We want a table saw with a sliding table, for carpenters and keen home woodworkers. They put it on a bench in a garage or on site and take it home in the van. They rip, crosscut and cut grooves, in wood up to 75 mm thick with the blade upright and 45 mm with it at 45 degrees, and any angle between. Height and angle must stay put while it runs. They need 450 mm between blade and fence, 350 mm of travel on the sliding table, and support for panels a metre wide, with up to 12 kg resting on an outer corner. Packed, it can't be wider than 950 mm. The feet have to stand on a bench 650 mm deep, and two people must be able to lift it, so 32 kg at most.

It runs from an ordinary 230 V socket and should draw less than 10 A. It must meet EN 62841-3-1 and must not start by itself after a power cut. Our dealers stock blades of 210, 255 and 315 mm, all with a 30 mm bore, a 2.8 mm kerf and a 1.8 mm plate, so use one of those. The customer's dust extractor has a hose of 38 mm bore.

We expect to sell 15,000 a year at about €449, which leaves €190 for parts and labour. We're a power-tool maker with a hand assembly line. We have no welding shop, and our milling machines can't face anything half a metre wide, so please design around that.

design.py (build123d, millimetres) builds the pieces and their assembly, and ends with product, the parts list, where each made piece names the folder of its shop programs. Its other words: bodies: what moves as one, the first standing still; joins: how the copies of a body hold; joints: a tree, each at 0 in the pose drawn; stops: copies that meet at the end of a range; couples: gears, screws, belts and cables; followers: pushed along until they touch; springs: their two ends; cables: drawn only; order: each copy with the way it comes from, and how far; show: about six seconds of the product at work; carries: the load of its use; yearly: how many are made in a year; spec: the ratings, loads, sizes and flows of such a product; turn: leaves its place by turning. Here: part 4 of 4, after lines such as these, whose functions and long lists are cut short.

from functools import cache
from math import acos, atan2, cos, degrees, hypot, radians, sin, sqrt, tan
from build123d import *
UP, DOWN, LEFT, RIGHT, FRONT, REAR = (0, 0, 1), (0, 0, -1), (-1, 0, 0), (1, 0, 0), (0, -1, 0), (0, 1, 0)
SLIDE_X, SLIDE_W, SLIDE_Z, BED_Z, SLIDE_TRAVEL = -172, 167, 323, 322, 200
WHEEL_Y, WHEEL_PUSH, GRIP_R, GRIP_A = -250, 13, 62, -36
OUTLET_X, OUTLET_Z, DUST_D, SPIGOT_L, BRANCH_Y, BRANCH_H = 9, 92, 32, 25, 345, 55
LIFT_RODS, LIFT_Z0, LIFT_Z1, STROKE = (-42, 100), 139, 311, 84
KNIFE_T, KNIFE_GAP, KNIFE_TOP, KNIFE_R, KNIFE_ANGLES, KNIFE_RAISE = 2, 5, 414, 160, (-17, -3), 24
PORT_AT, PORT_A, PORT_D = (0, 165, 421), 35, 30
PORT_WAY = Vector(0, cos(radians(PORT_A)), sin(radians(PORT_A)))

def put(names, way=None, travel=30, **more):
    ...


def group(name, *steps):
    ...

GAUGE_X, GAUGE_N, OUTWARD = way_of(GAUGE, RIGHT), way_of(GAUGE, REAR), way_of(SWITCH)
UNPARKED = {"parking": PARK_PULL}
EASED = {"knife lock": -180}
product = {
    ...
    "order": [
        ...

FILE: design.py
        group("hold-down", put("Clamp arm"), put("Clamp screw, Clamp pad", DOWN, 60), put("Clamp nut", UP), put("@handle", UP, 40)),
        group("arm lock", put("Star knob 2"), put("Arm lock screw", GAUGE_X), put("Stem nut 2", -GAUGE_X)),

        group("gauge", put("Gauge head"), put("Post", UP, 50), put("Post pin", GAUGE_X),
              put("@gauge face", GAUGE_N), put("Star knob 4-5", -GAUGE_N, 15), put("Knob nut 1-2", -GAUGE_N, 15), put("Gauge bar", DOWN),
              put("Gauge pivot", DOWN), put("Gauge washer", UP), put("@gauge knob", UP, 60), put("Gauge index", UP), put("Index screw 1-2", UP),
              put("Index plunger, Index pin", FRONT, 40), put("Bar set screw", UP), put("@hold-down", UP, 70), put("@arm lock", GAUGE_X)),
        put("@gauge", FRONT, 420), put("Push stick", UP, 40),
    ],

    "show": [
        {"move": {"fence lock": 100, "bevel lock": 90, **UNPARKED, **EASED, "wheel.slide": -WHEEL_PUSH, "knife": KNIFE_RAISE, "guard": KNIFE_RAISE},
         "seconds": 0.5},
        {"move": {"wheel.turn": 180, "fence": -220, "slide": -SLIDE_TRAVEL}, "seconds": 1.1},
        {"move": {"wheel.turn": 0}, "seconds": 0.7},
        {"move": {"fence lock": 0, "bevel lock": 0, "knife lock": 0, "wheel.slide": 0, "guard": 9}, "seconds": 0.5},
        {"move": {"crank": 1440}, "seconds": 1},
        {"move": {"start": 4}, "seconds": 0.2},
        {"move": {"start": 0, "blade": 2160, "slide": SLIDE_TRAVEL}, "seconds": 1.8, "steady": True},
        {"move": {"stop": 4, "blade": 2340}, "seconds": 0.3},
    ],
    "carries": [{"on": ["Table-1"], "newtons": 400}],
    "spec": {"volts": 230, "watts": 2000, "grams": 28000,
             "loads": [{"on": "Right extension-1", "newtons": 150}, {"on": "Left extension-1", "newtons": 150}, {"on": "Insert-1", "newtons": 100}],
             "flows": [{"of": "air", "in": (OUTLET_X, 150, 100), "out": (OUTLET_X, BRANCH_Y - 25, OUTLET_Z), "bore": 25},
                       {"of": "air", "in": (8, 60, 420), "out": Vector(PORT_AT) + PORT_WAY * 18, "bore": 20}],
             "work": [{"drive": "crank", "by": "hand", "out": "lift", "travel": STROKE, "newtons": 100}]},
}
